Hello,

We repair and refit aluminium fuel tanks for truck fleets and build our own workshop equipment. Bosses and filler necks are still welded by hand, and that holds up every depot. Please design a robotic welding cell with two stations, so that one operator can load one while the other is welded. We will build 30 a year. We also repair them, so the robot arm is part of the job and must use motors, gearboxes and bearings that we can buy.

The tank shells are open at both ends, up to 1.3 m long, with walls of 2.5 to 3 mm, and weigh up to 250 kg with their fittings. The boss goes over a 60 mm hole in a rounded corner of 120 mm inside radius. One station also takes a neck over a 100 mm hole, 1080 mm further back. Shell heights differ by up to 150 mm, and nobody should lift a shell by hand. Whatever lifts them must keep the toe and finger gaps of EN 1570-1.

The arm carries 12 kg and repeats within 0.1 mm at the wire. Our torch cable is 24 mm thick with 32 mm plugs, and must not snag when the torch circles a boss. Keep out welding dust. The torch has to be cleaned without the operator.

Each depot has 200 V three-phase, 1.5 kW average for the arm, and air at 6 bar. Everything on the floor must fit a bay of 3.5 by 3.5 m and weigh under 2 tonnes. Our forklift's tines are 120 by 50 mm, at 890 mm centres. Each station needs an emergency stop.

It should be a middle-priced machine: sound, but nothing for show. We are steel fabricators and machine builders. Thirty a year won't pay for dies or permanent moulds, and two fitters assemble each cell.

Regards,
Workshop equipment manager

## Design

**Holding a thin shell from inside**

The wall under the torch is only 2.5 to 3 mm thick. A cradle outside the shell would leave it unsupported just where the clamp presses and the arc burns. The shells are open at both ends, so I put the fixture inside: a cantilever that the shell slides over, with aluminium saddles shaped to its corner. They back the wall, draw off heat and return the welding current, so they stay bare.

The cantilever has 1450 mm clear in front of its column. Its main load is a 250 kg shell standing at the front end: 2450 N at 0.8 m, or 1960 N m at the root. There the section is a 12 mm top plate on two 8 mm sides, 211 mm deep, with I = 33 × 10⁶ mm⁴. The stress is 1.96 × 10⁶ × 160 / (33 × 10⁶) = 9.5 MPa, and the clamps can about double it, so the section serves stiffness. The sides taper to 68 mm at the tip.

A 58 mm locator centres the boss hole. At the second station a 96 mm locator on an air cylinder rises 20 mm into the neck. Two toggle clamps press the shell down, one on each side of the boss. A toggle locks past centre, so it stays shut when the air is dumped. The finger closes to 1.5 mm above the saddle, and a 2.5 to 3 mm wall therefore bends it by 1 to 1.5 mm. Each drive gives 150 N m, or 320 N at about 0.47 m; how hard the sprung finger then presses on the wall is to be tested. A slot sets it for other walls. Straight on its link, the front finger would stand 179 mm in front of the boss, past the end of a shell with a neck, so a 45 mm spacer brings it back to 134 mm.

**One arm between two stations**

The stations stand 905 mm to each side of the arm. An arm on a rail would reach them too, but adds an axis, so I check whether a fixed one will do. The farthest boss lies 1095 mm from the waist axis. With the torch upright, its wrist centre is about 950 mm from the shoulder. Links of 614 and 640 mm, with a 200 mm elbow rise, give 614 + √(640² + 200²) = 1284 mm. A fixed arm is enough. The torch cleaner goes on the centre line at the front, between the stations.

The pedestal is a 300 mm square tube with 8 mm walls. At the shoulder's peak of 1900 N m it leans 1.9 × 10⁶ × 1018 / (206,000 × 1.33 × 10⁸) = 7 × 10⁻⁵ rad, or 0.1 mm at 1440 mm reach. A 150 mm tube would lean almost nine times as far.

Base and turret are cast iron, for stiffness where mass does no harm. Lower arm, elbow, forearm and wrist are A356, since the joints below must carry them. All are sand-cast, because 30 a year won't pay for a die. They have 1.5° of draft and about 3 mm of stock on machined faces.

The drives, from the waist outward:

- **Waist:** 1.5 kW motor, 105:1, 410 N m rated and 1200 peak. It carries no weight. For an estimated 80 kg m² at full stretch, the peak gives 15 rad/s², and 260°/s in 0.3 s.
- **Shoulder:** 2 kW, 121:1, 780 N m rated. The payload takes 12 × 9.81 × 1.471 = 173 N m; with castings and feeder I estimate 580.
- **Elbow:** 1.5 kW, 105:1, 380 N m rated against an estimated 200.
- **Roll and bend:** 150 W each, 81:1 and 80:1, 25 and 27 N m rated. I allow 22 N m for the tool.
- **Twist:** 150 W, 42:1, 11 N m rated. I allow 9.8 N m, which is 12 kg held 83 mm off the axis.

The three large reducers are cycloidal, with their own main bearings. Twelve M10 screws join the lower arm to the shoulder: 12 × 45 kN × 0.15 × 0.05 m = 4050 N m by friction, twice the peak. Steel load rings spread their force over the aluminium.

**The cable through the middle**

A torch cable outside the forearm would wind round it as the torch circles a boss. I lead it through the elbow, forearm and wrist instead, and the 32 mm plugs then set the bores. A guide tube of 36 mm bore stands still with the elbow, and the 24 mm cable fills 44% of it. Round the tube run the wrist motors' leads, inside a 51 mm sleeve. Round that goes a strain wave gear with a 55.1 mm bore. The wrist is open to 50 mm, and a swivel in the torch mount takes up roll and twist.

A hollow wrist leaves no room for a motor on the twist axis. Its motor sits in the forearm and drives by belt, a 2:1 spur pair and last a 21:1 hypoid pair. With the large ratio last, the play of belt and spurs is divided by 21. A shim is ground until the hypoid has 0.02 mm of backlash. The wire leaves the torch 67 mm off the axis and the ring's radius is 39 mm, so that is about 0.03 mm at the wire.

The motors' wiring rises through a 43 mm tube in the waist, and that for the elbow and wrist runs on inside the lower arm. The feeder's hose pack is clamped along the arm's outside. Lip seals, glands and covers shut the joints.

**Lifting under a cantilever**

The shell must enter raised, clear the neck locator by rising 86 mm, and then sink onto it. With 150 mm of height difference that makes 236 mm of travel. An upright ram with that stroke would be longer than the space under a low table. A single scissor of 660 mm arms shuts with the bed at 266 mm and rises 300 mm.

The price is force at the start. There the ram gains 0.263 mm per millimetre of lift, so 250 kg and about 100 kg of table need 350 × 9.81 / 0.263 = 13 kN. A 40 mm ram at 20 MPa gives 25 kN, and I rate it at 20. Its upper pin bends with 6.53 kN × 108 mm = 705 N m, or 266 MPa on 30 mm. S235 would yield, so the pins are 42CrMo4. At the ram's full 25 kN it is 510 MPa, so they must be ordered quenched and tempered. Workshop air drives the hydraulic pump.

Each bed has two banks of 14 rollers, along which the shell is pushed in. The bed reaches only 420 mm in front of the cantilever, less than half a long shell, so an overhead hoist must carry the shell until it is well on. It lies with a corner upward, so the banks swing from 14 to 48° and are set by slotted stays.

**Frame, assembly and service**

Skid, columns and lift frames are laser-cut plate and sawn sections in S235, welded and painted. Pin holes are reamed after welding; each pair takes a round and a diamond pin, so that pedestal, arm and columns go back in place after a rebuild. The fitters build the whole arm on the bench, from the waist outward, with forearm and wrist made up apart, and then bolt it to the pedestal. Two fitters need a crane for the cell, since the deck plate alone weighs 298 kg; their hours are still to be worked out. The lifts slide under the cantilevers and are then anchored to the floor by their front feet. For service, a bar through the base rails props the raised scissors.

**Check against the brief**

- Loading one station while the other is welded: missed as it stands. The arm serves both, but nothing guards the operator from it; fences with screens against the arc's glare, light curtains, and a safe limit that keeps the arm out of the station being loaded must be added. Where they stand has to be worked out from the arm's stopping distance and the shells' way in. The model that follows has neither these guards nor the shells' hoist asked for below, and no cell can be released until it has both.
- Shells of 1.3 m: they fit, with 1450 mm clear. One that has a neck reaches at most 1300 − 1080 − 50 = 170 mm in front of the boss, and the front finger covers 134 to 146 mm. Clamping it is therefore met if no more than 170 − 146 = 24 mm of wall stands behind the neck's hole, which must be measured on the shells; with more, the finger misses it. Boss and neck holes: met, with locators of 58 and 96 mm, 1080 mm apart. Clamping walls of 2.5 to 3 mm: to be tested.
- No lifting by hand: missed without the overhead hoist in front, which the cell doesn't include. One that carries 250 kg must be supplied with each cell, and adds to its price; whether each depot's roof or wall can bear it is to be checked.
- Lift of 250 kg: met by calculation, on a concrete floor. The ram manages it with 13 of 20 kN. With the shell fully in, each inner arm bends with (2450 × 880 + 981 × 360) / 4 = 627,000 N mm, or 182 MPa across its bush hole, about half of what S355 bears. Pushed fully in, a 1.3 m shell has its centre about 190 mm behind the rear feet and could tip a free-standing lift, so two plates tie the front feet down. Even without the lift's own weight they hold only 2450 × 190 / 790 = 590 N. Their two M10 anchors are packed with the cell and aren't in the model. Travel: met, 300 mm for 236.
- Toe and finger gaps: not safely met. They are drawn as 51 mm over the base for 50, 30 mm between the arms for 30 and 26 mm beside them for 25. Play can close the arms' gap to 29.3 mm, and weld errors can use up the rest, so the skirts must be redrawn shallower and the arms further inward, with longer spacers between and beside them.
- Payload of 12 kg: not shown until the roll gear's torque rating is confirmed. The motors hold it if its centre lies on the twist axis within 87 mm of the flange (22 / 117.7 = 187 mm from the bend axis), and if the wrist's own weight, still to be added up, takes no more than the 3 N m left on the roll. Longer tools must be lighter. The shoulder and elbow loads are still to be tested.
- Cable: the plugs pass the 36 mm bore, met; that it runs free at every bend of the wrist is to be tested, once its tightest radius there has been compared with the cable's own limit. The cost is a bend limited to −135° and +90° by software, and a cable that is changed whole.
- Repeatability, dust sealing and 1.5 kW average: to be tested. The motors total 5.45 kW, so the average depends on the cycle.
- Bay: not shown until a floor plan is drawn with everything in it. The cell is 3.12 m wide with the banks at their flattest and 2.86 m deep with the wire trolley, but the controller and the welding source stand in cabinets of their own, which must fit in the rest, as must the fences. A trolley for the shells wouldn't: under the middle of a 1.3 m one it would stand 0.65 m in front of the bed, and only 3.50 − 2.86 = 0.64 m is left there, hence the hoist.
- Mass: about 1.7 t by estimate without those cabinets and fences, which leaves them 0.3 t; to be tested. Fork pockets: met, 166 × 74 mm at 890 mm centres for tines of 120 × 50 mm.
- Torch cleaning: met, with the reamer 871 mm from the waist axis, nearer than the farthest boss. A stop at each station: met in number only. Each sits on its column, at least 1.4 m behind the hand valves and out of the operator's reach, so another must be added beside the valves. Supply of 200 V and 6 bar: met by the ratings of motors and air parts; the welding source must still be chosen to suit. Motors, gearboxes and bearings: met, all bought; only six spur gears are made. Price: not costed.

Some weak spots stay open. A full-speed overrun bends the waist stops or cuts the arm's rubber buffers, which are then replaced; whether they halt the arm must be calculated before release. A raised table stands on oil until the bar is in, so the air is locked off first: the oil's release can't open without it, and a valve in the ram holds the table if a hose bursts. The hollow roll gear's bolt circles and torque rating must be confirmed with its supplier before the elbow is machined.

design.py (build123d, millimetres) builds the pieces and their assembly, and ends with product, the parts list, where each made piece names the folder of its shop programs. Part 1 of 6:

FILE: design.py
"""Twin-station robotic welding cell for fuel tanks: a six-axis arm on a skid, two cantilever fixtures and two roller lifts."""
import math
from collections import defaultdict
from contextlib import contextmanager
from functools import cache
from typing import NamedTuple

from build123d import *


# ---------------------------------------------------------------- kinds of feature
X, Y, Z = Vector(1, 0, 0), Vector(0, 1, 0), Vector(0, 0, 1)
CUT, COMMON = Mode.SUBTRACT, Mode.INTERSECT
SIDES = (-1, 1)
CENTRE = [(0, 0)]
FLIP = Rot(180, 0, 0)
PITCH = {3: 0.5, 4: 0.7, 5: 0.8, 6: 1, 8: 1.25, 10: 1.5, 12: 1.75, 16: 2}
HEAD = {3: 5.5, 4: 7, 5: 8.5, 6: 10, 8: 13, 10: 16, 12: 18, 16: 24}  # ISO 4762 heads
HEX_KEY = {3: 2.5, 4: 3, 5: 4, 6: 5, 8: 6, 10: 8, 12: 10, 16: 14}
DRAFT, STOCK, LEAD_IN, TAP_RUN_OUT = 1.5, 3, 0.5, 3  # degrees; mm on cast faces; chamfer of seats; pitches
DRILLED, REAM_STOCK, REAM_RUN_OUT = ("drill", "ream", "tap", "tap through"), 0.2, 1.5
EDGE_BREAK = 0.5  # chamfer of the open cut edges of plates and tubes that are too large to be tumbled
PRECOATED = {(4, 10), (6, 10), (8, 16)}  # screws that clamp thin metal come coated with thread lock
TIGHT, SNUG, KEYED, SLIP = 0.08, 0.01, 0.02, 0.08  # interference of pressed hubs and of bearing rings; play of keyed or pinned hubs and of pilots


class Cut(NamedTuple):
    """Round machined features at points of a face whose z points out of the metal.
    kind: drill, ream, tap (blind), tap through, pocket, seat (a fit with a lead-in), or face (clears depth above the face).
    fine: the pitch of a fine thread; boss: the diameter that a pocket leaves standing in its middle."""
    kind: str
    face: Location
    d: float
    depth: float
    points: list = CENTRE
    fine: float = 0
    boss: float = 0


class Pocket(NamedTuple):
    """A milled pocket or window below a face; its outline runs round circles (x, y, radius)."""
    face: Location
    circles: list
    depth: float
    kind: str = "window"


class Flat(NamedTuple):
    """A whole side of a piece, face-milled down to this plane."""
    face: Location
    kind: str = "flat"


class Servo(NamedTuple):
    flange: float
    pilot: float
    holes: list
    screw: int
    ear: float
    stator: float
    brake: float
    encoder: float
    shaft: float
    reach: float
    key: float


class Stub(NamedTuple):
    """A shaft end with a key."""
    shaft: float
    key: float


class Reducer(NamedTuple):
    """z = 0 is the motor side of the case's flange; the output face lies at z = length."""
    d: float
    pilot: float
    core: float
    bore: float
    back: float
    flange: float
    length: float
    case_holes: list
    case_screw: int
    core_holes: list
    core_screw: int


class HollowUnit(NamedTuple):
    """A sealed strain wave gear with a large bore. z = 0 is its output face; the case's back lies at z = length, and the input's end at z = overall."""
    d: float
    core: float
    shaft: float
    way: float
    length: float
    overall: float
    case_holes: list
    case_screw: int
    core_holes: list
    core_screw: int


def polar(r, degrees):
    return r * math.cos(math.radians(degrees)), r * math.sin(math.radians(degrees))


def bolt_circle(d, count, start=0):
    return [polar(d / 2, start + 360 * k / count) for k in range(count)]


def grid(dx, dy, x=0, y=0):
    return sorted({(x + i * dx / 2, y + j * dy / 2) for i in SIDES for j in SIDES})


def oblong(x0, x1, y0, y1, r):
    """The corner circles of a rounded rectangle."""
    return [(x0 + r, y0 + r, r), (x1 - r, y0 + r, r), (x1 - r, y1 - r, r), (x0 + r, y1 - r, r)]


def inset(circles, by):
    return [(x, y, r - by) for x, y, r in circles]


def facing(way, x=0, y=0, z=0):
    """A face through a point that looks along way; its x is the piece's x, or the piece's y if it looks along x."""
    return Plane((x, y, z), x_dir=Y if abs(way.X) > 0.99 else X, z_dir=way).location


def up(z):
    return Pos(0, 0, z)


def behind(cut):
    """The same feature, at the same places, cut into the other side of its face."""
    return cut._replace(face=cut.face * FLIP, points=[(x, -y) for x, y in cut.points])


def clear(screw):
    return {3: 3.4, 4: 4.5, 5: 5.5, 6: 6.6, 8: 9, 10: 11, 12: 13.5, 16: 18}[screw]


# ---------------------------------------------------------------- sizes of the arm (x forward, y to its left, z up)
SHOULDER_X, SHOULDER_Z, LOWER_ARM, ELBOW_RISE, FOREARM, FLANGE_X = 155, 450, 614, 200, 640, 100
POSE = {"waist": -54, "shoulder": 46, "elbow": 12, "roll": -14, "bend": 77, "twist": 0}
RANGE = {"waist": (-170, 170), "shoulder": (-90, 155), "elbow": (-85, 155), "roll": (-200, 200), "bend": (-150, 150), "twist": (-455, 455)}

LARGE_SERVO = Servo(130, 110, bolt_circle(145, 4, 45), 8, 12, 85, 42, 45, 22, 35, 6)
MEDIUM_SERVO = Servo(100, 95, bolt_circle(115, 4, 45), 6, 10, 80, 36, 32, 19, 35, 6)
SMALL_SERVO = Servo(40, 30, bolt_circle(46, 2), 4, 5, 58, 25, 22, 8, 14.5, 3)
WAIST_GEAR = Reducer(222, 182, 150, 62, 14, 24, 52, bolt_circle(204, 8, 22.5), 10, bolt_circle(116, 8), 12)
SHOULDER_GEAR = Reducer(189, 160, 130, 24, 10, 20, 50, bolt_circle(175, 12, 15), 8, bolt_circle(100, 12), 10)
ELBOW_GEAR = Reducer(159, 134, 110, 22, 10, 20, 50, bolt_circle(147, 12, 15), 6, bolt_circle(84, 10), 10)
BEND_GEAR = Reducer(79, 63, 46, 8, 4, 7, 36, bolt_circle(71, 8, 22.5), 4, bolt_circle(27, 6), 5)
ROLL_GEAR = HollowUnit(113, 92, 62, 55.1, 51.5, 62.5, bolt_circle(100, 8, 135), 6, bolt_circle(80, 8, 22.5), 5)  # outside, way and overall length of the FBS-32-2UH
BARREL_SHORT = 4  # a reducer's case ends this far short of its output face

# gear pairs as module, wheel, pinion
WAIST_PAIR, ROLL_PAIR, TWIST_PAIR = (1.5, 84, 26), (1, 73, 27), (1, 70, 35)
WAIST_SPAN, ROLL_SPAN, TWIST_SPAN = (m * (a + b) / 2 for m, a, b in (WAIST_PAIR, ROLL_PAIR, TWIST_PAIR))
WAIST_FACE, ROLL_FACE, TWIST_FACE, TWIST_HUB, BACKLASH = 17, 9, 6.5, 7, 0.08
HYPOID_RATIO, HYPOID_ANGLE, HUB_PIN = 21, 30, 3
HYPOID_STUB, ROLL_STUB = Stub(12, 4), Stub(ROLL_GEAR.shaft, 3)
PULLEY_TEETH, PULLEY_D, PULLEY_OUT, BELT_WIDE = 24, 37.06, 3.5, 9  # HTD 5M
PULLEY_SCREW = facing(Y, 0, SMALL_SERVO.shaft / 2 + 10, 5.5)
ARM_BUNDLE, MOTOR_BUNDLE, PACK_BUNDLE, TORCH_CABLE, TORCH_PLUG = 15, 7.5, 31, 24, 32  # harnesses across
GLAND_PITCH, TRUNK_GLAND, MOTOR_GLAND = 1.5, (25, 7, 27, 24, ARM_BUNDLE), (16, 6, 18, 20, MOTOR_BUNDLE)  # EN 62444: thread, its length, across flats, height, bore as tightened

# base
BASE_SIDE, BASE_FOOT, BASE_R, BASE_TOP, BASE_CEILING, BASE_REAR, BOX_TOP, STOP_R = 300, 18, 118, 110, 90, -190, 95, 145
STOP_T, STOP_WIDE, STOP_FOOT, STOP_POST, STOP_HIGH, STOP_PAD, STOP_POINTS = 25, 84, 14, 16, 39, (18, 4), grid(0, 58)
BASE_BOLTS = Cut("drill", up(BASE_FOOT), clear(16), BASE_FOOT, grid(260, 260))
BASE_SCREWS = Cut("drill", facing(-Z, z=BASE_CEILING), clear(12), BASE_TOP - BASE_CEILING, WAIST_GEAR.core_holes)
PANEL_HALF, PANEL_RIM = 90, 16
PANEL, PANEL_T, PANEL_POINTS = facing(-X, BASE_REAR, 0, 48), 4, grid(2 * PANEL_HALF - PANEL_RIM, 60)
BASE_STOP = Cut("tap through", Pos(-STOP_R, 0, BOX_TOP), 12, 17, STOP_POINTS)
BASE_DOWELS = Cut("ream", facing(-Z), 12, BASE_FOOT + 2, [(-98, -134), (98, 134)])
STOP_BOLTS = Cut("drill", facing(Y, 0, STOP_FOOT, STOP_T / 2) * Rot(0, 0, 90), clear(12), STOP_FOOT, STOP_POINTS)
BASE_CLIP = Cut("tap", facing(-Z, -84, 0, 52), 6, 12, grid(0, 58))
BASE_EARTH = Cut("tap through", facing(-Z, -STOP_R, 0, BOX_TOP - 14), 5, 14)  # the waist stop covers it, and its spot face is masked against the paint
BASE_TOOLING = [Cut("drill", up(BASE_FOOT + 2), 8, BASE_FOOT + 2 + STOCK, grid(140, 268)), Cut("drill", facing(-Z, z=BASE_CEILING - 2), 8, 29, grid(0, 172))]  # dowel and drain holes
TUBE_D, TUBE_BORE = 48, 43
BASE_CUTS = [
    Flat(facing(-Z)), Cut("face", BASE_SCREWS.face, 142, STOCK), Cut("face", BASE_CLIP.face, 28, STOCK, BASE_CLIP.points), BASE_BOLTS._replace(face=facing(-Z), depth=BASE_FOOT + 2),
    Cut("face", BASE_EARTH.face, 42, STOCK), BASE_EARTH, Flat(up(BASE_TOP + 3)), Cut("seat", up(BASE_TOP + 3), WAIST_GEAR.core, 3), Cut("seat", up(BASE_TOP), TUBE_D, 21),
    Cut("face", BASE_BOLTS.face, 32, STOCK, BASE_BOLTS.points), BASE_SCREWS,
    Pocket(BASE_STOP.face * up(STOCK + 1), oblong(-18, 18, -48, 48, 9), STOCK + 1), BASE_STOP, BASE_CLIP, BASE_DOWELS,
    Flat(PANEL), Pocket(PANEL, oblong(PANEL_RIM - PANEL_HALF, PANEL_HALF - PANEL_RIM, -31, 31, 9), 18), Cut("tap", PANEL, 5, 10, PANEL_POINTS)]
SOCKET_AT, BOARD_AT, BOARD_SIZE, BOARD_T, BOARD_CORNER, STANDOFF = (32, 0), (-27, 0), (62, 54), 1.6, 3, 8
SOCKET_POINTS, BOARD_POINTS = grid(32, 66), grid(52, 44)
CELL_AT, CELL_PEGS = (-26, 9), [(2.75, 6), (49.25, -6)]  # Keystone 2460 holder for an AA cell
PANEL_SCREWS = Cut("drill", up(PANEL_T), clear(5), PANEL_T, PANEL_POINTS)
PANEL_EARTH = Cut("tap through", facing(-Z, 65, -12), 5, PANEL_T)  # masked against the paint round it
PANEL_CUTS = [Cut("tap through", Pos(*SOCKET_AT, PANEL_T), 4, PANEL_T, SOCKET_POINTS), Cut("tap through", Pos(*BOARD_AT, PANEL_T), 3, PANEL_T, BOARD_POINTS), PANEL_EARTH]

# turret
MOTOR_Y, GEAR_Y = 5, -45  # the faces of the shoulder and elbow bosses
TURRET_FOOT = BASE_TOP + WAIST_GEAR.length
TURRET_FLOOR, TURRET_R, SHOULDER_R = TURRET_FOOT + 50, 140, 96
TURRET_ROWS = [(200, -128, 130, -122, 122), (240, -128, 166, -96, 120), (280, -122, 198, -66, 112), (320, -110, 220, -51, 101), (360, -95, 233, -46, 88), (400, -75, 240, -43, 72)]
TURRET_RIM, TURRET_WALL, BOWL_FLOOR = ((-150, 222), (250, 396)), 16, TURRET_FLOOR + STOCK + 0.5
UPRIGHT = [(SHOULDER_X, SHOULDER_Z, SHOULDER_R), (62, 222, 14), (100, 222, 14), (180, 320, 30)]
UPRIGHT_HOLLOW = [(90, 232, 12), (112, 240, 12), (190, 340, 14), (88, 346, 14)]
WAIST_SEAT, WAIST_MOTOR = facing(-Z, z=TURRET_FOOT), Pos(-WAIST_SPAN, 0, TURRET_FLOOR)
SHOULDER_SEAT, SHOULDER_MOTOR = facing(-Y, SHOULDER_X, GEAR_Y, SHOULDER_Z), facing(Y, SHOULDER_X, MOTOR_Y, SHOULDER_Z)
TURRET_STOP = Cut("tap", WAIST_SEAT * Pos(STOP_R, 0), 12, 19, STOP_POINTS)
TURRET_CLIP = Cut("tap", Pos(22, -120, 285), 6, 14)
UPRIGHT_CLIP = Cut("tap", facing(-X, 57, -20, 335), 6, 14)
TURRET_TOOLING = Cut("drill", facing(-Y, y=-40), 6.6, 44, [(94, 554), (94, 540)]), Cut("drill", facing(-Y, y=-70), 6.6, 42, [(104, 342)])
WAIST_SEAL = (TUBE_D, 62, 7)
# above the reducer's seat: the wheel, the 6812 that carries the centre gear's upper end in a boss of the turret, and the gear room's ceiling
WHEEL_Z, CENTRE_BEARING_Z, GEAR_CEILING, CENTRE_BEARING, CENTRE_BOSS = 17, 29, 37, (60, 78, 10), 90
CENTRE_SEAT = WAIST_SEAT * up(-CENTRE_BEARING_Z)
ZERO_NOTCH = Cut("pocket", facing(Y, 117, 4.5, 552), 20, 8)


def gear_seat(face, gear, thread):
    return [Cut("seat", face, gear.pilot, gear.back + 1), Cut("tap", face, gear.case_screw, thread, gear.case_holes)]


def motor_seat(face, servo, above):
    return [Cut("face", face, servo.flange * 1.36, above), Cut("seat", face, servo.pilot, 5), Cut("tap", face, servo.screw, 2 * servo.screw, servo.holes)]


def grease_ports(face, servo, gear):
    """Inlet and outlet, from beside the motor to the reducer's back."""
    beside = grid(0, (servo.flange + gear.pilot) / 2 + 1)
    return [Cut("drill", face, 5, MOTOR_Y - GEAR_Y - gear.back - 1, beside), Cut("tap", face, 6, 14, beside)]


WAIST_GREASE = Cut("tap through", up(BOWL_FLOOR), 6, 23, [(-23, -43), (-26, 72)])
TURRET_CUTS = [
    Pocket(facing(-Y, 57, -52, 335), oblong(-24, 0, -20, 19, 11), 62), Pocket(facing(-Y, 106, -44, 563), oblong(-36, 36, 0, 24, 11), 50),
    Flat(WAIST_SEAT), *gear_seat(WAIST_SEAT, WAIST_GEAR, 19), Cut("pocket", WAIST_SEAT * up(-15), 180, CENTRE_BEARING_Z - 15), Cut("pocket", CENTRE_SEAT, 180, GEAR_CEILING - CENTRE_BEARING_Z, boss=CENTRE_BOSS),
    Cut("seat", CENTRE_SEAT, CENTRE_BEARING[1] + KEYED, CENTRE_BEARING[2] + 0.5), Cut("pocket", CENTRE_SEAT * up(-CENTRE_BEARING[2] - 0.5), 73, 0.5), Cut("pocket", WAIST_SEAT, 48, 46, [(-WAIST_SPAN, 0)]), TURRET_STOP,
    *motor_seat(WAIST_MOTOR, MEDIUM_SERVO, 70), Cut("face", up(TURRET_FLOOR), 71, STOCK + 1), Cut("seat", up(TURRET_FLOOR), *WAIST_SEAL[1:]),
    Cut("pocket", CENTRE_SEAT * up(-CENTRE_BEARING[2] - 1), TUBE_D + 2, 4), Cut("face", TURRET_CLIP.face, 60, 8), TURRET_CLIP, UPRIGHT_CLIP,
    Cut("face", SHOULDER_SEAT, 2 * SHOULDER_R + 2, 8), *gear_seat(SHOULDER_SEAT, SHOULDER_GEAR, 17),
    *motor_seat(SHOULDER_MOTOR, LARGE_SERVO, 75), Cut("pocket", SHOULDER_MOTOR * up(-5), 76, 35), *grease_ports(SHOULDER_MOTOR, LARGE_SERVO, SHOULDER_GEAR), ZERO_NOTCH]

# lower arm
ARM_IN, ARM_OUT, ARM_PARTING, ARM_WALL, HUB_FLOOR, HUB_BORE = -75, -160, -115, 10, -110, 120
LOWER_OUTLINE = [(0, 0, 100), (430, 300, -422), (205, 415, -200), (0, LOWER_ARM, 78), (-374, 550, -300), (510, 340, 600), (-586, 170, -500)]
HUBS, CORE_HOLES, CORE_HOLE_D = [(0, 0), (0, LOWER_ARM)], [(-42, 242), (-42, 421)], 56
SPARE_X, SPARE_Z, SPARE_SIZE = -43, 287, (104, 64)  # a pad for the user's brackets
SPARE_HOLES = [*grid(54, 21, SPARE_X, SPARE_Z), (SPARE_X - 27, SPARE_Z + 30), (-10, 208)]
SPARE_PAD = Cut("tap", facing(Y, SPARE_X, ARM_IN, SPARE_Z), 6, 12, grid(84, 44))
# the hard stops are lugs of the casting; a rubber frame lies round each, and a strip in a groove across the lug only keeps it on
STOP_LUGS = [facing(Y, 0, ARM_IN, z) * Rot(0, 0, 90 - angle) * Pos(0, -r) for (_, z), r, angle in zip(HUBS, (125, 116), (111.5, -105))]
LUG_SIDE, LUG_HIGH, LUG_BACKING, BUMPER_SIZE, BUMPER_SEAT, BUMPER_GROOVE, BUMPER_PLATE_T = 42, 18, 12, (54, 50), 10, 13, 2
BUMPER_SCREWS = Cut("tap", up(BUMPER_SEAT), 5, 12, grid(0, 22))
ARM_CLIPS = Cut("tap through", facing(-Y, y=ARM_OUT), 6, ARM_WALL + 1, [(x + 14, z) for x, z in CORE_HOLES])  # for the harness, reached through the core holes
PACK_CLIPS = Cut("tap through", facing(-Y, y=ARM_OUT + 2), 8, ARM_WALL + 1, [(-40, 215), (-40, 385)])
HUB_COVER_POINTS, LOAD_RING_WIDE, LOAD_RING_T = bolt_circle(133, 6), 19, 4
HUB_SCREWS = [Cut("drill", facing(-Y, 0, HUB_FLOOR, z), clear(gear.core_screw), 15, gear.core_holes) for (_, z), gear in zip(HUBS, (SHOULDER_GEAR, ELBOW_GEAR))]
LOWER_ARM_CUTS = [
    *[cut for (_, z), gear in zip(HUBS, (SHOULDER_GEAR, ELBOW_GEAR)) for cut in (
        Cut("pocket", facing(Y, 0, ARM_IN, z), gear.pilot + 4, 17), Cut("seat", facing(Y, 0, ARM_IN - 17, z), gear.core, 3),
        Cut("face", facing(-Y, 0, ARM_OUT, z), 152, STOCK + 1), Cut("seat", facing(-Y, 0, ARM_OUT, z), HUB_BORE, HUB_FLOOR - ARM_OUT),
        Cut("tap", facing(-Y, 0, ARM_OUT, z), 4, 9, HUB_COVER_POINTS))],
    *[cut for at in STOP_LUGS for cut in (
        Pocket(at * up(LUG_HIGH), [(0, s * LUG_SIDE / 2, BUMPER_GROOVE / 2) for s in SIDES], LUG_HIGH - BUMPER_SEAT), BUMPER_SCREWS._replace(face=at * BUMPER_SCREWS.face))],
    behind(Cut("tap through", facing(-Y, y=ARM_IN), 6, ARM_WALL + 1, SPARE_HOLES)), SPARE_PAD, ARM_CLIPS,
    Cut("face", PACK_CLIPS.face, 34, STOCK, PACK_CLIPS.points), PACK_CLIPS, *HUB_SCREWS]
HUB_COVER_HIGH, HUB_COVER_T = 24, 8
HUB_COVER = [(HUB_BORE / 2 - 6, 0), (72, 0), (72, 4), (71, 5), (60, 5), (58, HUB_COVER_HIGH - 4), (54, HUB_COVER_HIGH), (10, HUB_COVER_HIGH),
             (10, HUB_COVER_HIGH - HUB_COVER_T), (HUB_BORE / 2 - 8, HUB_COVER_HIGH - HUB_COVER_T)]
HUB_GLAND = Cut("tap through", up(HUB_COVER_HIGH), TRUNK_GLAND[0], HUB_COVER_T, fine=GLAND_PITCH)
HUB_COVER_SCREWS = Cut("drill", up(5), clear(4), 5, HUB_COVER_POINTS)

# elbow housing
ELBOW_R, BARREL_R, BARREL_REAR, BARREL_FRONT, BULKHEAD, NECK_SLOPE, NECK_WALL = 83, 82, 95, 250, (193, 210), 42, 9
NECK_ROWS = [(5, -78, 60, -42, 4), (55, -82, 48, -45, 16), (100, -82, 30, -49, 44), (145, -82, 26, -52, 56), (190, -80, 38, -56, 60), (235, -70, 44, -52, 54), (272, -52, 30, -38, 40)]
FOREARM_ROOT, ROLL_OUTPUT = BARREL_FRONT + 2, BULKHEAD[1] + ROLL_GEAR.length
# the roll hub is a cup over the reducer's output: its rim is bolted to the forearm and runs in the outer seal, its floor holds the inner one
ROLL_HUB_D, ROLL_HUB_RIM, ROLL_HUB_PILOT, ROLL_HUB_DEEP, ROLL_HUB_FLOOR = 142, 12, 120, 20, FOREARM_ROOT - ROLL_OUTPUT
ROLL_RIM_SCREWS = Cut("drill", up(ROLL_HUB_RIM), clear(5), ROLL_HUB_RIM, bolt_circle(131, 8))
ROLL_HUB_SCREWS = Cut("drill", facing(-Z, z=ROLL_HUB_FLOOR - 5), clear(ROLL_GEAR.core_screw), 5, ROLL_GEAR.core_holes)
ROLL_HUB_CUTS = [Cut("pocket", facing(-Z, z=-ROLL_HUB_DEEP), 9.5, ROLL_HUB_DEEP + ROLL_HUB_FLOOR - ROLL_HUB_SCREWS.depth, ROLL_GEAR.core_holes), ROLL_HUB_SCREWS, ROLL_RIM_SCREWS]
BARREL_MOUTH, BARREL_BACK = facing(X, BARREL_FRONT, 0, ELBOW_RISE), facing(-X, BARREL_REAR, 0, ELBOW_RISE)
BULKHEAD_FRONT, BULKHEAD_BACK = facing(X, BULKHEAD[1], 0, ELBOW_RISE), facing(-X, BULKHEAD[0], 0, ELBOW_RISE)
ELBOW_SEAT, ELBOW_MOTOR, ROLL_MOTOR = facing(-Y, y=GEAR_Y), facing(Y, y=MOTOR_Y), facing(-X, BULKHEAD[0], 0, ELBOW_RISE - ROLL_SPAN)
HATCH, HATCH_D, HATCH_POINTS, NECK_INLET = facing(Y, 126, 64, 60), 76, bolt_circle(64, 3, 50), facing(-Y, 138, -56, 84)
ROLL_SCREWS = Cut("drill", BULKHEAD_BACK, clear(6), BULKHEAD[1] - BULKHEAD[0], ROLL_GEAR.case_holes[:7])  # the motor stands over the eighth hole
WRIST_BORE, SLEEVE_D, SLEEVE_BORE, END_COVER_POINTS = 50, 54, 51, bolt_circle(159, 6, 30)
ROLL_SEAL, SLEEVE_SEAL = (ROLL_HUB_D, 154, 7), (SLEEVE_D, 65, 8)
GREASE_PORTS = Cut("tap through", BULKHEAD_FRONT * up(2.5), 6, 23, bolt_circle(126, 3, 90))
NECK_OUTLET = Rot(0, -NECK_SLOPE, 0) * Pos(116, 22, 21) * Rot(-24, 0, 0)
NECK_GLANDS = [Cut("tap through", NECK_INLET, TRUNK_GLAND[0], 22, fine=GLAND_PITCH), Cut("tap through", NECK_OUTLET, MOTOR_GLAND[0], 10, fine=GLAND_PITCH)]
USER_PORT = Cut("drill", Pos(141, 0, ELBOW_RISE) * Rot(-58, 0, 0) * up(BARREL_R), 16, 11)
TOP_PAD = Cut("tap", Pos(-26, -20, 92), 8, 14, grid(28, 22))
ELBOW_RIB, ELBOW_LUG = (116, 0, 50), (103, 68, 78)  # radius, first and last angle
GUIDE_LUG_X, GUIDE_LUG_TOP = (100, 134), ELBOW_RISE + BARREL_R + 13
REAR_PAD = Cut("tap", facing(-X, -94, -20, -26), 8, 14, grid(22, 0))
ELBOW_CUTS = [
    Cut("face", ELBOW_SEAT, 2 * ELBOW_R + 4, 8), *gear_seat(ELBOW_SEAT, ELBOW_GEAR, 12), Cut("face", NECK_INLET, 54, 5),
    *motor_seat(ELBOW_MOTOR, MEDIUM_SERVO, 30), Cut("pocket", ELBOW_MOTOR * up(-5), 66, 35), Cut("face", HATCH, HATCH_D + 6, 5), Cut("tap", HATCH, 4, 9, HATCH_POINTS),
    Flat(BARREL_MOUTH), Cut("seat", BARREL_MOUTH, *ROLL_SEAL[1:]), Cut("pocket", BARREL_MOUTH * up(-7), ROLL_HUB_D + 4, 20), Cut("pocket", BULKHEAD_FRONT * up(2.5), ROLL_GEAR.d, 2.5),
    Cut("pocket", BULKHEAD_FRONT, 78, 12), Cut("seat", BULKHEAD_FRONT * up(-12), SLEEVE_D, 6), Cut("pocket", BULKHEAD_FRONT * up(2.5), 35, 14.5, [(0, -ROLL_SPAN)]),
    Cut("face", BARREL_BACK, 176, 14), Cut("pocket", BARREL_BACK, 147, BULKHEAD[0] - BARREL_REAR), Cut("pocket", ROLL_MOTOR, SMALL_SERVO.pilot, 6),
    Cut("tap", ROLL_MOTOR, 4, 9, SMALL_SERVO.holes), Cut("tap", BARREL_BACK, 4, 9, END_COVER_POINTS), ROLL_SCREWS, USER_PORT, *grease_ports(ELBOW_MOTOR, MEDIUM_SERVO, ELBOW_GEAR),
    Pocket(facing(-Y, -26, -46, 92), oblong(-36, 31, 0, 24, 7), 54), TOP_PAD, Pocket(facing(-Y, -94, -46, -26), oblong(-24, 0, -30, 30, 11), 54), REAR_PAD]
END_COVER_HIGH, BUSH_FLANGE = 24, 5
END_COVER = [(73.5, 0), (85, 0), (85, 13), (83, 18), (74, 18), (68, END_COVER_HIGH), (WRIST_BORE / 2 + 1, END_COVER_HIGH), (WRIST_BORE / 2, END_COVER_HIGH - 1), (WRIST_BORE / 2, 19), (66, 19), (73.5, 12)]
END_COVER_SCREWS = Cut("drill", up(18), clear(4), 18, END_COVER_POINTS)
BUSH_SCREWS = Cut("drill", up(END_COVER_HIGH + BUSH_FLANGE), clear(4), BUSH_FLANGE, bolt_circle(64, 4, 45))
END_COVER_CUTS = [END_COVER_SCREWS, Cut("tap through", up(END_COVER_HIGH), 4, 5, BUSH_SCREWS.points)]
HATCH_SCREWS = Cut("drill", up(4), clear(4), 4, HATCH_POINTS)

# forearm, from the wrist centre
ROOT_X, ROOT_R, FORK_SIDE, COVER_HIGH, COVER_WALL = FOREARM_ROOT - FOREARM, 77.5, 78, 18, 2.5
FOREARM_OUTLINE = [(0, 0, 52), (-260, -422, 500), (-356, 64, 14), (-356, -17, 14), (-190, -431, -400)]
COVER_POCKET = [(0, 0, 40), (-260, -422, 488), (-349, 57, 9), (-349, -10, 9), (-190, -431, -412)]
COVER_POINTS = [(-360, 68), (-283, 72), (-195, 67.5), (-123, 59.5), (-51, 52), (40, 22), (32, -33), (-59, -37.5), (-123, -29.5), (-196, -25), (-281, -25), (-360, -21)]
FORK_PLAN = [(-370.3, -83, 4), (60, -83, 4), (60, -56, 4), (-205, -56, 44), (-205, 52, 44), (-140, 52, 20), (-116, 68, 20), (60, 68, 4), (60, 83, 4), (-370.3, 83, 4)]
ROOM_FRONT = -214
MOTOR_ROOM = oblong(-358, ROOM_FRONT, -23, 70, 10)
WRIST_MOTOR_Z, BELT_SPAN = 44, {-1: 300, 1: 250}  # right side: bend, left side: twist
WRIST_MOTOR = {s: facing(Y * s, -math.sqrt(span ** 2 - WRIST_MOTOR_Z ** 2), s * FORK_SIDE, WRIST_MOTOR_Z) for s, span in BELT_SPAN.items()}
FORK_FACE = {s: facing(Y * s, y=s * FORK_SIDE) for s in SIDES}
COVER_SCREWS = {s: Cut("drill", up(COVER_HIGH - 5), clear(4), COVER_HIGH - 5, [(x, -s * z) for x, z in COVER_POINTS]) for s in SIDES}
THIN_POINTS = [p for p in COVER_SCREWS[1].points if p[0] > -116]  # on the left prong
MOTOR_PLATE_T, MOTOR_PLATE_POINTS, BELT_TAKE_UP = 3, grid(72, 0), 2.5
MOTOR_PLATE_CUTS = [Cut("tap through", up(MOTOR_PLATE_T), 4, MOTOR_PLATE_T, SMALL_SERVO.holes)]
ROLL_SEAT, BEND_SEAT = facing(-X, ROOT_X), facing(Y, y=BEND_GEAR.back - FORK_SIDE)
PIVOT_BEARING, QUILL_BEARING, FLANGE_BEARING = (40, 52, 7), (8, 22, 7), (70, 86, 8)  # 6808, 608, RA7008
HEAD_BEARING, TAIL_BEARING, TAIL_SHIM = (12, 28, 8), (12, 24, 6), (17, 24, 0.5)  # 7001 and 7901 on the hypoid pinion
# the torch cable's own way through elbow and forearm: it stands still with the elbow, passes the cable's plugs, and is less than half full
GUIDE_D, GUIDE_BORE, GUIDE_X = 38, 36, (BARREL_REAR - END_COVER_HIGH - FOREARM, ROOM_FRONT + 6)
GUIDE_HOLE = Cut("drill", facing(X, ROOM_FRONT + 14), 44, 14)
# a greased O-ring in the front bush's collar seals the motor room on the tube; its groove squeezes it by a fifth
GUIDE_CORD, GUIDE_GROOVE_D, GUIDE_GROOVE_Z, GUIDE_COLLAR, GUIDE_PLAY, GUIDE_LEAD = 2.5, 42, (-5.2, -2), 8, 0.15, 1.5
TIE_BAR_LONG, TIE_BARS = 55, {s: Cut("drill", facing(Y * s, -254, s * FORK_SIDE, -11), 8, 11) for s in SIDES}  # the wrist's leads are tied to them
ROOT_SCREWS = [Cut("tap", Pos(ROOT_X + 6, 0) * Rot(9 * k - 79, 0, 0) * up(ROOT_R), 4, 7.5) for k in range(4)]  # spare threads for a cable guide, which screws keep clean
FOREARM_CUTS = [
    *[cut for s in SIDES for cut in (
        Flat(FORK_FACE[s]), Pocket(WRIST_MOTOR[s], oblong(-30, 30, -21, 21, 7), 14),
        Cut("tap", FORK_FACE[s], 4, 9, [p for p in COVER_SCREWS[s].points if s < 0 or p not in THIN_POINTS]), Cut("tap", WRIST_MOTOR[s], 4, 9, MOTOR_PLATE_POINTS))],
    Cut("tap through", FORK_FACE[1], 4, 10, THIN_POINTS),
    Cut("pocket", FORK_FACE[-1], BEND_GEAR.d + 1, 11), Cut("seat", FORK_FACE[-1] * up(-11), BEND_GEAR.pilot, 12), Cut("tap through", FORK_FACE[-1] * up(-11), 4, 11, BEND_GEAR.case_holes),
    Cut("seat", FORK_FACE[1], PIVOT_BEARING[1] - SNUG, PIVOT_BEARING[2]), Cut("pocket", FORK_FACE[1] * up(-7), 48, 4),
    Flat(ROLL_SEAT), Cut("seat", ROLL_SEAT, ROLL_HUB_PILOT, ROLL_HUB_DEEP + 1), Cut("tap", ROLL_SEAT, 5, 10, ROLL_RIM_SCREWS.points), GUIDE_HOLE, *TIE_BARS.values(), *ROOT_SCREWS]


def cover_circles(circles, side):
    return circles if side < 0 else [(x, -z, r) for x, z, r in reversed(circles)]


COVER_CUTS = {s: [Pocket(FLIP, cover_circles(COVER_POCKET, -s), COVER_HIGH - COVER_WALL), Cut("pocket", up(COVER_HIGH), 8, 5, COVER_SCREWS[s].points), COVER_SCREWS[s],
                  Cut("tap through", up(COVER_HIGH), 5, COVER_HIGH, [(46, 2 * s)])] for s in SIDES}  # a jacking thread lifts the cover off its sealant
COVER_EDGE = 3

# wrist, from the wrist centre
NOSE_R, NOSE_REAR, NOSE_FRONT, CHEEK_RIGHT, CHEEK_LEFT, GEAR_FLOOR, GEAR_COVER_T = 53, 30, 86, -40, 55, 47, 10
NOSE_FACE, CHEEK_FACE, CAP_POINTS = facing(X, NOSE_FRONT), facing(Y, y=CHEEK_LEFT), bolt_circle(95, 6, 30)
# along the twist axis: rear seal, the ring gear's teeth, its pins, its press seat, crossed roller bearing
REAR_SEAL_X, RING_X, RING_PIN_X, RING_SEAT_X, BEARING_X = 34, 51, 62, 65, 74
FLANGE_SEAL, REAR_SEAL, MESH_SHIM, CHEEK_CAP = (64, 74, 6), (55, 63, 5), (80.6, 85.6, 1.2), (37, 7)
CHEEK_R, HYPOID_AT = 35, polar(TWIST_SPAN, HYPOID_ANGLE)
CHEEK_OUTLINE = [(0, 0, CHEEK_R), (NOSE_FRONT - 8, -16, 8), (NOSE_FRONT - 14, 54, 14), (20, 54, 14)]
GEAR_ROOM, HEAD_SEAT = facing(Y, y=GEAR_FLOOR), facing(Y, y=GEAR_FLOOR) * Pos(*HYPOID_AT)
CHEEK_SCREWS = Cut("drill", facing(Y, y=-30), clear(5), 8, BEND_GEAR.core_holes)
GEAR_COVER_SCREWS = Cut("drill", up(5), clear(4), 5, [(-19.5, -19.5), (28, -23), (78, -15), (76, 58), (16, 58), (-19.5, 19.5)])
CHEEK_DOWELS = Cut("ream", CHEEK_FACE, 4, 6, [(-6, 36), (60, -18)])
GREASE_IN, GREASE_OUT = Cut("tap", facing(-Z, 65, 0, -62), 6, 9), Cut("tap through", Pos(46, 54, GEAR_COVER_T), 6, GEAR_COVER_T)
QUILL_SCREWS = [Cut("tap through", facing(way, *way * CHEEK_R + Z * GEAR_COVER_T / 2), 5, CHEEK_R - PIVOT_BEARING[0] / 2) for way in (-X, -Y)]
WRIST_CUTS = [
    Flat(NOSE_FACE), *[Cut(kind, facing(X, x1), d, x1 - x0) for kind, d, x1, x0 in (
        ("seat", FLANGE_BEARING[1], NOSE_FRONT, BEARING_X - MESH_SHIM[2]), ("pocket", 80, BEARING_X - MESH_SHIM[2], RING_X - 1), ("pocket", 73, RING_X - 1, REAR_SEAL_X + REAR_SEAL[2]),
        ("seat", REAR_SEAL[1], REAR_SEAL_X + REAR_SEAL[2], REAR_SEAL_X), ("pocket", WRIST_BORE, REAR_SEAL_X, NOSE_REAR - 2))], Cut("tap", NOSE_FACE, 4, 9.5, CAP_POINTS),
    Cut("face", facing(-Y, y=CHEEK_RIGHT), 82, 8), Cut("seat", facing(-Y, y=CHEEK_RIGHT), BEND_GEAR.core, 2), CHEEK_SCREWS._replace(face=facing(-Y, y=CHEEK_RIGHT + 2)),
    Flat(CHEEK_FACE), Pocket(CHEEK_FACE, [(0, 0, 21), (*HYPOID_AT, 37)], CHEEK_LEFT - GEAR_FLOOR),
    Cut("seat", GEAR_ROOM, CHEEK_CAP[0], CHEEK_CAP[1] + 1), Cut("pocket", GEAR_ROOM * up(-8), 36, GEAR_FLOOR - 8 - CHEEK_SCREWS.face.position.Y),  # the driver's way to the cheek screws
    Cut("seat", HEAD_SEAT, *HEAD_BEARING[1:]), Cut("pocket", HEAD_SEAT * up(-8), 22, 1), Cut("pocket", HEAD_SEAT * up(-9), 13, 26),
    Cut("tap", CHEEK_FACE, 4, 8.5, GEAR_COVER_SCREWS.points), CHEEK_DOWELS, GREASE_IN._replace(kind="drill", d=5, depth=23), GREASE_IN]
TAIL_SEAT = Pos(*HYPOID_AT) * FLIP
GEAR_COVER_CUTS = [
    Cut("seat", FLIP, PIVOT_BEARING[0], GEAR_COVER_T + 0.5), Cut("seat", TAIL_SEAT, TAIL_BEARING[1], TAIL_BEARING[2] + TAIL_SHIM[2]), behind(CHEEK_DOWELS._replace(face=Pos(), depth=GEAR_COVER_T)),
    Cut("pocket", up(GEAR_COVER_T), 8, 5, GEAR_COVER_SCREWS.points), GEAR_COVER_SCREWS, GREASE_OUT, *QUILL_SCREWS]
CAP_SCREWS = Cut("drill", up(4), clear(4), 4, CAP_POINTS)
CAP_CUTS = [Cut("pocket", up(8), 8, 4, CAP_POINTS), CAP_SCREWS]
FLANGE_HOLES = Cut("tap", up(FLANGE_X), 4, 8, bolt_circle(56, 8, 22.5))
FLANGE_DOWEL = Cut("ream", up(FLANGE_X), 4, 6, bolt_circle(56, 1))  # all six axes are mastered with a fixture between this pin and the base's two
# the ring gear slides on by hand until its open slot has taken the drive pin, and is pressed only from there; the keeper pin then goes in through a clearance hole
DRIVE_PIN, KEEPER_PIN = (Cut("ream", facing(Y * s, 0, 30.5 * s, RING_PIN_X), 4, 6) for s in SIDES)
ADAPTER_SCREWS = Cut("drill", up(10), clear(4), 6, FLANGE_HOLES.points)
MOUNT_HOLES, MOUNT_DOWEL, MOUNT_PILOT = Cut("tap through", up(16), 5, 16, bolt_circle(80, 4, 20)), Cut("ream", up(16), 4, 6, bolt_circle(80, 1, 65)), 66
ADAPTER_CUTS = [ADAPTER_SCREWS, FLANGE_DOWEL._replace(face=ADAPTER_SCREWS.face), MOUNT_HOLES, MOUNT_DOWEL]


def tube_profile(bore, d, z0, z1, c=LEAD_IN):
    return [(bore / 2 + c, z0), (d / 2 - c, z0), (d / 2, z0 + c), (d / 2, z1 - c), (d / 2 - c, z1), (bore / 2 + c, z1), (bore / 2, z1 - c), (bore / 2, z0 + c)]


# turned pieces as (radius, z), counter-clockwise
WAIST_TUBE = tube_profile(TUBE_BORE, TUBE_D + TIGHT, BASE_CEILING, TURRET_FLOOR + 2)
WHEEL_BORE, WHEEL_DISH = (WAIST_GEAR.bore - TIGHT) / 2, CENTRE_BEARING_Z - WHEEL_Z - 1.5
WAIST_WHEEL_BORE = [(WHEEL_BORE + LEAD_IN, 0), (WHEEL_BORE, LEAD_IN), (WHEEL_BORE, WHEEL_DISH), (CENTRE_BOSS / 2 + 2, WHEEL_DISH), (CENTRE_BOSS / 2 + 4, WAIST_FACE)]
SLEEVE_END = BULKHEAD[0] - FOREARM_ROOT - ROLL_HUB_DEEP - 2
ROLL_SLEEVE = [(SLEEVE_BORE / 2 + 0.4, SLEEVE_END), (SLEEVE_D / 2 - 0.6, SLEEVE_END), (SLEEVE_D / 2, SLEEVE_END + 2), (SLEEVE_D / 2, -6), (SLEEVE_D / 2 + TIGHT / 2, -5), (SLEEVE_D / 2 + TIGHT / 2, 0),
               (29.5, 0), (29.5, 3), (SLEEVE_BORE / 2 + 2, 3), (SLEEVE_BORE / 2, 1), (SLEEVE_BORE / 2, SLEEVE_END + 2)]
ROLL_HUB = [(SLEEVE_SEAL[1] / 2 + LEAD_IN, -ROLL_HUB_DEEP), (ROLL_HUB_PILOT / 2 - 1, -ROLL_HUB_DEEP), ((ROLL_HUB_PILOT - SLIP) / 2, 1 - ROLL_HUB_DEEP), ((ROLL_HUB_PILOT - SLIP) / 2, 0),
            (ROLL_HUB_D / 2, 0), (ROLL_HUB_D / 2, ROLL_HUB_RIM - 2), (ROLL_HUB_D / 2 - 1, ROLL_HUB_RIM), (ROLL_GEAR.d / 2 + 1, ROLL_HUB_RIM), (ROLL_GEAR.d / 2 + 1, ROLL_HUB_FLOOR + 2),
            (ROLL_GEAR.core / 2 + LEAD_IN, ROLL_HUB_FLOOR + 2), (ROLL_GEAR.core / 2, ROLL_HUB_FLOOR + 1.5), (ROLL_GEAR.core / 2, ROLL_HUB_FLOOR), (SLEEVE_D / 2 + 1.5, ROLL_HUB_FLOOR),
            (SLEEVE_D / 2 + 1.5, SLEEVE_SEAL[2] - ROLL_HUB_DEEP), (SLEEVE_SEAL[1] / 2, SLEEVE_SEAL[2] - ROLL_HUB_DEEP), (SLEEVE_SEAL[1] / 2, LEAD_IN - ROLL_HUB_DEEP)]
GUIDE_BUSH = [(GUIDE_D / 2 + 1, 12), (24, 12), (WRIST_BORE / 2 - 0.15, 13), (WRIST_BORE / 2 - 0.15, END_COVER_HIGH), (38, END_COVER_HIGH), (38, END_COVER_HIGH + BUSH_FLANGE),
              (GUIDE_BORE / 2 + 3, END_COVER_HIGH + BUSH_FLANGE), (GUIDE_BORE / 2, END_COVER_HIGH + 2), (GUIDE_BORE / 2, END_COVER_HIGH), ((GUIDE_D - TIGHT) / 2, END_COVER_HIGH), ((GUIDE_D - TIGHT) / 2, 13)]
GUIDE_LONG = GUIDE_X[1] - GUIDE_X[0]
GUIDE_TUBE = [(GUIDE_BORE / 2, 0), (GUIDE_D / 2, 0), (GUIDE_D / 2, GUIDE_LONG - GUIDE_LEAD), (GUIDE_D / 2 - LEAD_IN, GUIDE_LONG), (GUIDE_BORE / 2, GUIDE_LONG)]
# its collar lies inside the motor room, and its lip before the tube's end, so that neither can leave; both are pressed in wet with liquid gasket
FRONT_BUSH = [(GUIDE_D / 2 + 1.5, -GUIDE_COLLAR), (24, -GUIDE_COLLAR), (24, 0), ((GUIDE_HOLE.d + TIGHT) / 2, 0), ((GUIDE_HOLE.d + TIGHT) / 2, 12), (GUIDE_HOLE.d / 2 - 0.5, 13), (GUIDE_BORE / 2 + 2.5, 13),
              (GUIDE_BORE / 2, 10), (GUIDE_BORE / 2, 8), (GUIDE_D / 2 + GUIDE_PLAY, 8), (GUIDE_D / 2 + GUIDE_PLAY, GUIDE_LEAD - GUIDE_COLLAR)]
BEARING_FRONT = BEARING_X + FLANGE_BEARING[2]
TOOL_FLANGE = [(26, REAR_SEAL_X + 0.5), (27, REAR_SEAL_X + 0.5), (27.5, REAR_SEAL_X + 1.5), (27.5, RING_X), (29.5, RING_X), (30 - KEYED, RING_X + 1), (30 - KEYED, RING_SEAT_X - 0.5),
               (30 + TIGHT / 2, RING_SEAT_X), (30 + TIGHT / 2, BEARING_X + 0.3), (34.7, BEARING_X + 0.3), (35 + SNUG / 2, BEARING_X + 0.6), (35 + SNUG / 2, BEARING_FRONT), (37.5, BEARING_FRONT), (37.5, BEARING_FRONT + 3), (32, BEARING_FRONT + 3),
               (32, 95.5), (31.5, 96), (31, 96), (31, 99.7), (30.7, FLANGE_X), (25, FLANGE_X), (25, REAR_SEAL_X + 1.5)]
BEARING_CAP = [(40.5, BEARING_FRONT - NOSE_FRONT), (42.5, BEARING_FRONT - NOSE_FRONT), (43 - SLIP / 2, -3.5), (43 - SLIP / 2, 0.2),  # its spigot clamps the outer ring, and its rim stays clear
               (NOSE_R, 0.2), (NOSE_R, 7.5), (NOSE_R - 0.5, 8), (37.5, 8), (37, 7.5), (37, 2), (34, 2), (34, 0), (40.5, 0)]
TORCH_ADAPTER = [(31.5, 0), (45, 0), (46, 1), (46, 16), (MOUNT_PILOT / 2, 16), (MOUNT_PILOT / 2, 10), (24, 10), (24, 4), (31.02, 4), (31.02, 0.5)]
QUILL_BEARING_Y, QUILL_END, CROSS_TEETH = (57, 73.5), FORK_SIDE + 2.5, (GEAR_FLOOR + 0.5, CHEEK_LEFT - 0.5)
TWIST_QUILL = [(11.5, CHEEK_LEFT), (19.5, CHEEK_LEFT), (20 - KEYED / 2, CHEEK_LEFT + 0.5), (20 - KEYED / 2, 70), (20 + SNUG / 2, 71), (20 + SNUG / 2, FORK_SIDE), (21.8, FORK_SIDE), (21.8, QUILL_END),
               (11.5, QUILL_END), (11 - SNUG / 2, QUILL_END - 0.5), (11 - SNUG / 2, 73.2), (9.5, 73.2), (9.5, 64), (11 - SNUG / 2, 64), (11 - SNUG / 2, CHEEK_LEFT + 0.5)]
QUILL_PULLING = Cut("tap", up(QUILL_END), 4, 8, bolt_circle(31, 2, 90))
CROSS_SHAFT = [(0, CROSS_TEETH[0]), (18.5, CROSS_TEETH[0]), (18.5, CROSS_TEETH[1]), (6, CROSS_TEETH[1]), (6, QUILL_BEARING_Y[0]), (4 + SNUG / 4, QUILL_BEARING_Y[0]), (4 + SNUG / 4, 92), (3.5, 92.5), (0, 92.5)]
CROSS_PIN = Cut("drill", facing(X, 4.5, 0, FORK_SIDE + PULLEY_OUT + 5.5), HUB_PIN, 9)
TWIST_WHEEL = [(6.5, 0), (36, 0), (36, TWIST_FACE), (7.8, TWIST_FACE), (7.8, TWIST_HUB), ((HYPOID_STUB.shaft + KEYED) / 2, TWIST_HUB), ((HYPOID_STUB.shaft + KEYED) / 2, 0.5)]

# torch (z along the twist axis, from the wrist centre), wire feeder and its bracket (in the elbow's frame)
SWIVEL_Z, MOUNT_Z, RING_Z, DRIVE_Z, NECK_Z, NECK_BEND_Z, NECK_R, NECK_ANGLE = 104, 112, 155, 178, 372, 412, 90, 34
FEEDER_X, FEEDER_Y, FEEDER_Z = (-298, -107), (-52, 104), (118, 308)
TRAY_T, TRAY_Y, TRAY_X, STRUT_Z = 4, (-50, 104), (-292, 0), -52
FEEDER_POINTS = grid(150, 110, -202, 26)
# both ends of the torch cable are plugs with a threaded collar, slim enough to pass the guide tube and the wrist
PLUG_LONG, PLUG_THREAD, PLUG_PITCH = 18, (28, 14), 1.5
FEEDER_SOCKET, SWIVEL_SOCKET = facing(X, FEEDER_X[1] + 150, 0, ELBOW_RISE), facing(-Z, z=SWIVEL_Z)
PACK_PLUG, INLET_LONG, BEND_R = (60, 266), 90, 1.5

TRAY_AT = Plane((TRAY_X[0], TRAY_Y[0], TOP_PAD.face.position.Z + TRAY_T), x_dir=Y, z_dir=-Z).location
TRAY_WIDE = TRAY_Y[1] - TRAY_Y[0]
TRAY_SCREWS = behind(Cut("drill", Pos(), clear(8), TRAY_T, [(y + TOP_PAD.face.position.Y - TRAY_Y[0], x + TOP_PAD.face.position.X - TRAY_X[0]) for x, y in TOP_PAD.points]))
FEEDER_SCREWS = Cut("drill", up(TRAY_T), clear(6), TRAY_T, [(y - TRAY_Y[0], x - TRAY_X[0]) for x, y in FEEDER_POINTS])
STRUT_SCREWS = Cut("drill", facing(-X, REAR_PAD.face.position.X - TRAY_T, REAR_PAD.face.position.Y - TRAY_Y[0], REAR_PAD.face.position.Z), clear(8), TRAY_T, REAR_PAD.points)
# bent pieces as path, thickness, length, holes
FEEDER_TRAY = ([(0, 0), (TRAY_WIDE, 0), (TRAY_WIDE, 24)], TRAY_T, TRAY_X[1] - TRAY_X[0], [TRAY_SCREWS, FEEDER_SCREWS])
FEEDER_STRUT = ([(-268, STRUT_Z), (REAR_PAD.face.position.X, STRUT_Z), (REAR_PAD.face.position.X, -10)], TRAY_T, 84, [STRUT_SCREWS])


# ---------------------------------------------------------------- sizes of the cell (y = 0 at the skid's front)
BEAM, DECK_T, NOSE_HALF, WING_HALF, WING_Y, SKID_LONG, FORK_WIDE, FACE_T = 100, 12, 535, 1120, 700, 1780, 180, 6
DECK, FORK_X = BEAM + DECK_T, NOSE_HALF - FORK_WIDE / 2
ARM_Y, ARM_SEAT, STATION_X = 1000, 1130, 905
CROSS_BEAMS, CROSS_BEAM = (330, ARM_Y - 200, ARM_Y + 200, SKID_LONG - 40), 80

EARTH_AT = (-300, SKID_LONG - 140)
AIR_AT, AIR_SCREWS = (0, SKID_LONG - 60), Cut("drill", up(5), clear(8), 5, grid(250, 0))
AIR_HALF, AIR_DEEP, AIR_PORT_Z, AIR_PITCH = 110, 35, 25, 24
PEDESTAL, PEDESTAL_FOOT_T, FLANGE_T, PEDESTAL_JOINT, SEAT_T, SEAT_BLANK = 300, 20, 25, 830, 28, 30
PEDESTAL_BOLTS = Cut("drill", up(PEDESTAL_FOOT_T), clear(12), PEDESTAL_FOOT_T, grid(310, 560) + grid(104, 560))
FLANGE_BOLTS = Cut("drill", up(FLANGE_T), clear(12), FLANGE_T, grid(340, 340) + grid(340, 0) + grid(0, 340))
# the frame's dowel holes are drilled and reamed after welding; each pair takes a round pin and a diamond pin
PEDESTAL_DOWELS = Cut("ream", up(PEDESTAL_FOOT_T), 12, PEDESTAL_FOOT_T, [(-104, -280), (104, 280)])
FLANGE_DOWELS = Cut("ream", up(FLANGE_T), 12, FLANGE_T, [(-85, -170), (85, 170)])

COLUMN_HALF, COLUMN_Y, COLUMN_TOP, COLUMN_CORNER, COLUMN_T, COLUMN_SKIN, COLUMN_FOOT_T = 150, (1520, 1765), 1225, 72, 8, 5, 15
COLUMN_Z, COLUMN_DEEP, CAP_LEG = DECK + COLUMN_FOOT_T, COLUMN_Y[1] - COLUMN_Y[0] - 2 * COLUMN_T, 112
COLUMN_FOOT_Y = 1505
COLUMN_BOLTS = Cut("drill", up(COLUMN_FOOT_T), clear(10), COLUMN_FOOT_T, grid(140, 0, 0, -235) + grid(140, 0, 0, -40) + grid(344, 0, 0, 140))
COLUMN_DOWELS = Cut("ream", up(COLUMN_FOOT_T), 12, COLUMN_FOOT_T, [(-172, -235), (-172, 235)])
RETURN_STUD = Cut("tap through", Pos(0, -200, COLUMN_FOOT_T), 10, COLUMN_FOOT_T)  # for the welding current alone, on a patch that is masked against the paint
RETURN_CLIPS = [(STATION_X - 130, 1075, 90), (610, 1300, 0), (610, 1700, 0)]  # its cable's clamps on the deck, and how each is turned
LUG_T, LUG_LONG, LUG_BARREL = 3.5, 45, 14
STOP_SEAT = Pos(COLUMN_HALF - COLUMN_CORNER / 2, 45, -COLUMN_CORNER / 2) * Rot(0, 45, 0)
STOP_SCREWS = Cut("drill", up(4), clear(4), 4, grid(0, 80))

BOOM_HALF, BOOM_Y, BOOM_TOP, BOOM_T, BOOM_TOP_T, BOOM_TIP_Z, BOOM_ROOT_Z, LINER_T = 135, 70, 1048, 8, 12, 968, 825, 6
SADDLE_Z, SADDLE_LONG, GROOVE_LONG, GROOVE_DEEP, CROWN_X = BOOM_TOP + LINER_T, 215, 150, 10, -17
SADDLE_Y = BOOM_Y + SADDLE_LONG + GROOVE_LONG / 2
SADDLE_PITCH, SADDLE_POINTS = (SADDLE_LONG + GROOVE_LONG) / 2, grid(0, 100)
SADDLE_TOP = [(BOOM_HALF, 36), (-58, 138, 120), (-BOOM_HALF, 20)]  # the inside of the tank's corner
SADDLE_HOLES = Cut("tap", FLIP, 10, 20, SADDLE_POINTS)
LOCATOR_SEAT = Pos(CROWN_X, 0, 84)
SADDLE_DOWELS = Cut("ream", FLIP, 8, 10, grid(200, 0))
GROOVE_CUTS = [SADDLE_HOLES, SADDLE_DOWELS, Cut("face", LOCATOR_SEAT, 58.1, 10), Cut("tap", LOCATOR_SEAT, 10, 20)]
LOCATOR = [(5.5, 0), (28, 0), (29, 1), (29, 60), (27, 62), (9, 62), (9, 45), (5.5, 45)]
PUSHER_AT, REST_AT, PUSHER_HIGH, PUSHER_STROKE, PUSHER_PORTS = (CROWN_X, 1440 - SADDLE_Y), (28, 1250 - SADDLE_Y), 54, 20, {"up": 12, "down": 38}
NECK_LOCATOR = [(5.5, 0), (65, 0), (65, 8), (48, 8), (48, 52), (36, 68), (26, 68), (26, 122), (23, 125), (9, 125), (9, 45), (5.5, 45)]
REST_PIN = [(0, 0), (18, 0), (19, 1), (19, 44), (18, 45), (0, 45)]
BOOM_POINTS = [(x, y + k * SADDLE_PITCH) for k in (-1, 0, 1) for x, y in SADDLE_POINTS]
PUSHER_POINTS = [(PUSHER_AT[0] + s * 25, PUSHER_AT[1] + s * 25) for s in SIDES]

POST, POST_WALL, POST_X, POST_Y, POST_TOP, FOOT_T = 80, 8, 270, (210, 540), 1055, 12
POST_BOLTS = Cut("drill", up(FOOT_T), clear(10), FOOT_T, grid(84, 190))
CLAMP_OUT, CLAMP_Z, CLAMP_SQUARE, CLAMP_ARM_T, FINGER_T, CYLINDER_X = 189, 1088, 22, 20, 12, -20
CLAMP_SWING = 86.3  # shut, a finger stands 1.5 mm over the saddle, and so springs on a tank wall of 2.5 to 3
HUB, HUB_HALF, HUB_GAP, HUB_CAP = Rot(0, 0, -26), 33, 1, 32  # the hub is split across the corners of the shaft's square
HUB_BOLTS = Cut("drill", facing(X, HUB_CAP - 9, 0, CLAMP_ARM_T / 2), clear(8), HUB_CAP - 9 - HUB_GAP, grid(42, 0))
HUB_CAP_CUTS = [Cut("pocket", HUB_BOLTS.face * up(9), 14, 9, HUB_BOLTS.points), HUB_BOLTS]
BRACKET_POST, BRACKET_HEAD = grid(40, 40, -CLAMP_OUT, -72), grid(26, 40, -38, -72)
BRACKET_SCREWS = Cut("drill", up(15), clear(8), 15, BRACKET_POST + BRACKET_HEAD)
POST_DOWELS, HEAD_DOWELS = grid(0, 44, -CLAMP_OUT, -72), grid(0, 48, -38, -96)
BRACKET_CUTS = [BRACKET_SCREWS, BRACKET_SCREWS._replace(kind="ream", d=8, points=POST_DOWELS + HEAD_DOWELS)]
LEVER = Pos(-51, 48) * Rot(0, 0, 107.5)  # along the open clamp arm
LEVER_HALF, LEVER_JOINT, LINK_TONGUE, FINGER_BOLT, FINGER_KEY = 19, 255, 18, 340, 310
FINGER_CRANK = 45  # brings the front finger back onto a tank with a neck, which ends at most 170 in front of the boss
LINK_SCREWS = Cut("drill", LEVER * facing(Y, 0, LEVER_HALF + LINK_TONGUE, CLAMP_ARM_T / 2), clear(6), LINK_TONGUE, [(s, 0) for s in (183, 213, 243)])
LINK_SLOT = Pocket(LEVER * Pos(FINGER_BOLT - 23, 0, CLAMP_ARM_T), [(-23, 0, 6.15), (23, 0, 6.15)], CLAMP_ARM_T + 0.5)  # sets the finger for the tank's wall
VALVE_Z, VALVE_SCREWS = (994, 843, 692), Cut("drill", up(28), clear(5), 28, grid(48, 48))
CHAIN_X, CHAIN_Y, CHAIN_LINKS, CHAIN_PITCH, CHAIN_WIDE, CHAIN_HIGH, CHAIN_TONGUE = 412, 110, 36, 45, 64, 52, 13
CHAIN_SCREWS = Cut("drill", up(4), clear(6), 4, [(0, -14), (0, CHAIN_LINKS * CHAIN_PITCH + 12)])

STAND_Y, STAND, STAND_WALL, PLINTH, PLINTH_TOP, STAND_TOP = 135, 60, 6, 140, 329, 1042
STAND_BOLTS = Cut("drill", up(FOOT_T), clear(10), FOOT_T, grid(200, 200))
CLEANER_BOLTS = Cut("drill", FLIP, clear(8), FOOT_T, grid(40, 90, 0, 0))
BOX_Z, BOX_SIZE, BOX_X, BOX_TAB_T = 694, (90, 60, 84), -77, 5
BOX_SCREW = Cut("tap through", facing(-Y, -16, -STAND / 2, BOX_Z + 55 - PLINTH_TOP - FOOT_T), 6, STAND_WALL)

LIFTS = {"left": (-1040, 0), "right": (1192, 34)}  # x, and how far it stands raised
BANK_SLOPES = {"left": {-1: 47, 1: 15}, "right": {-1: 17, 1: 15}}
BANK_RANGE, LIFT_STROKE = (14, 48), 300
LIFT_FOOT, LIFT_FEET, RAIL_X, RAIL, BASE_RAIL_Y, TOP_RAIL_Y, SKIRT_HIGH = 100, grid(300, 665, 0, 307.5), 190, (50, 40, 5), (-65, 700), (-100, 900), 61
PIVOT_Y, PIVOT_Z, SCISSOR, SCISSOR_SHUT, SCISSOR_T, INNER_X, OUTER_X = -10, LIFT_FOOT + RAIL[0] / 2, 660, 112, 12, 70, 112
PIN_D, BUSH_D, AXLE_D, RAM_LUG = 30, 34, 25, (230, 35)
SCISSOR_R, SCISSOR_GAP = RAIL[0] / 2, 2  # the arms' ends clear the bed and the feet by the gap, so that only pins and rollers carry the table
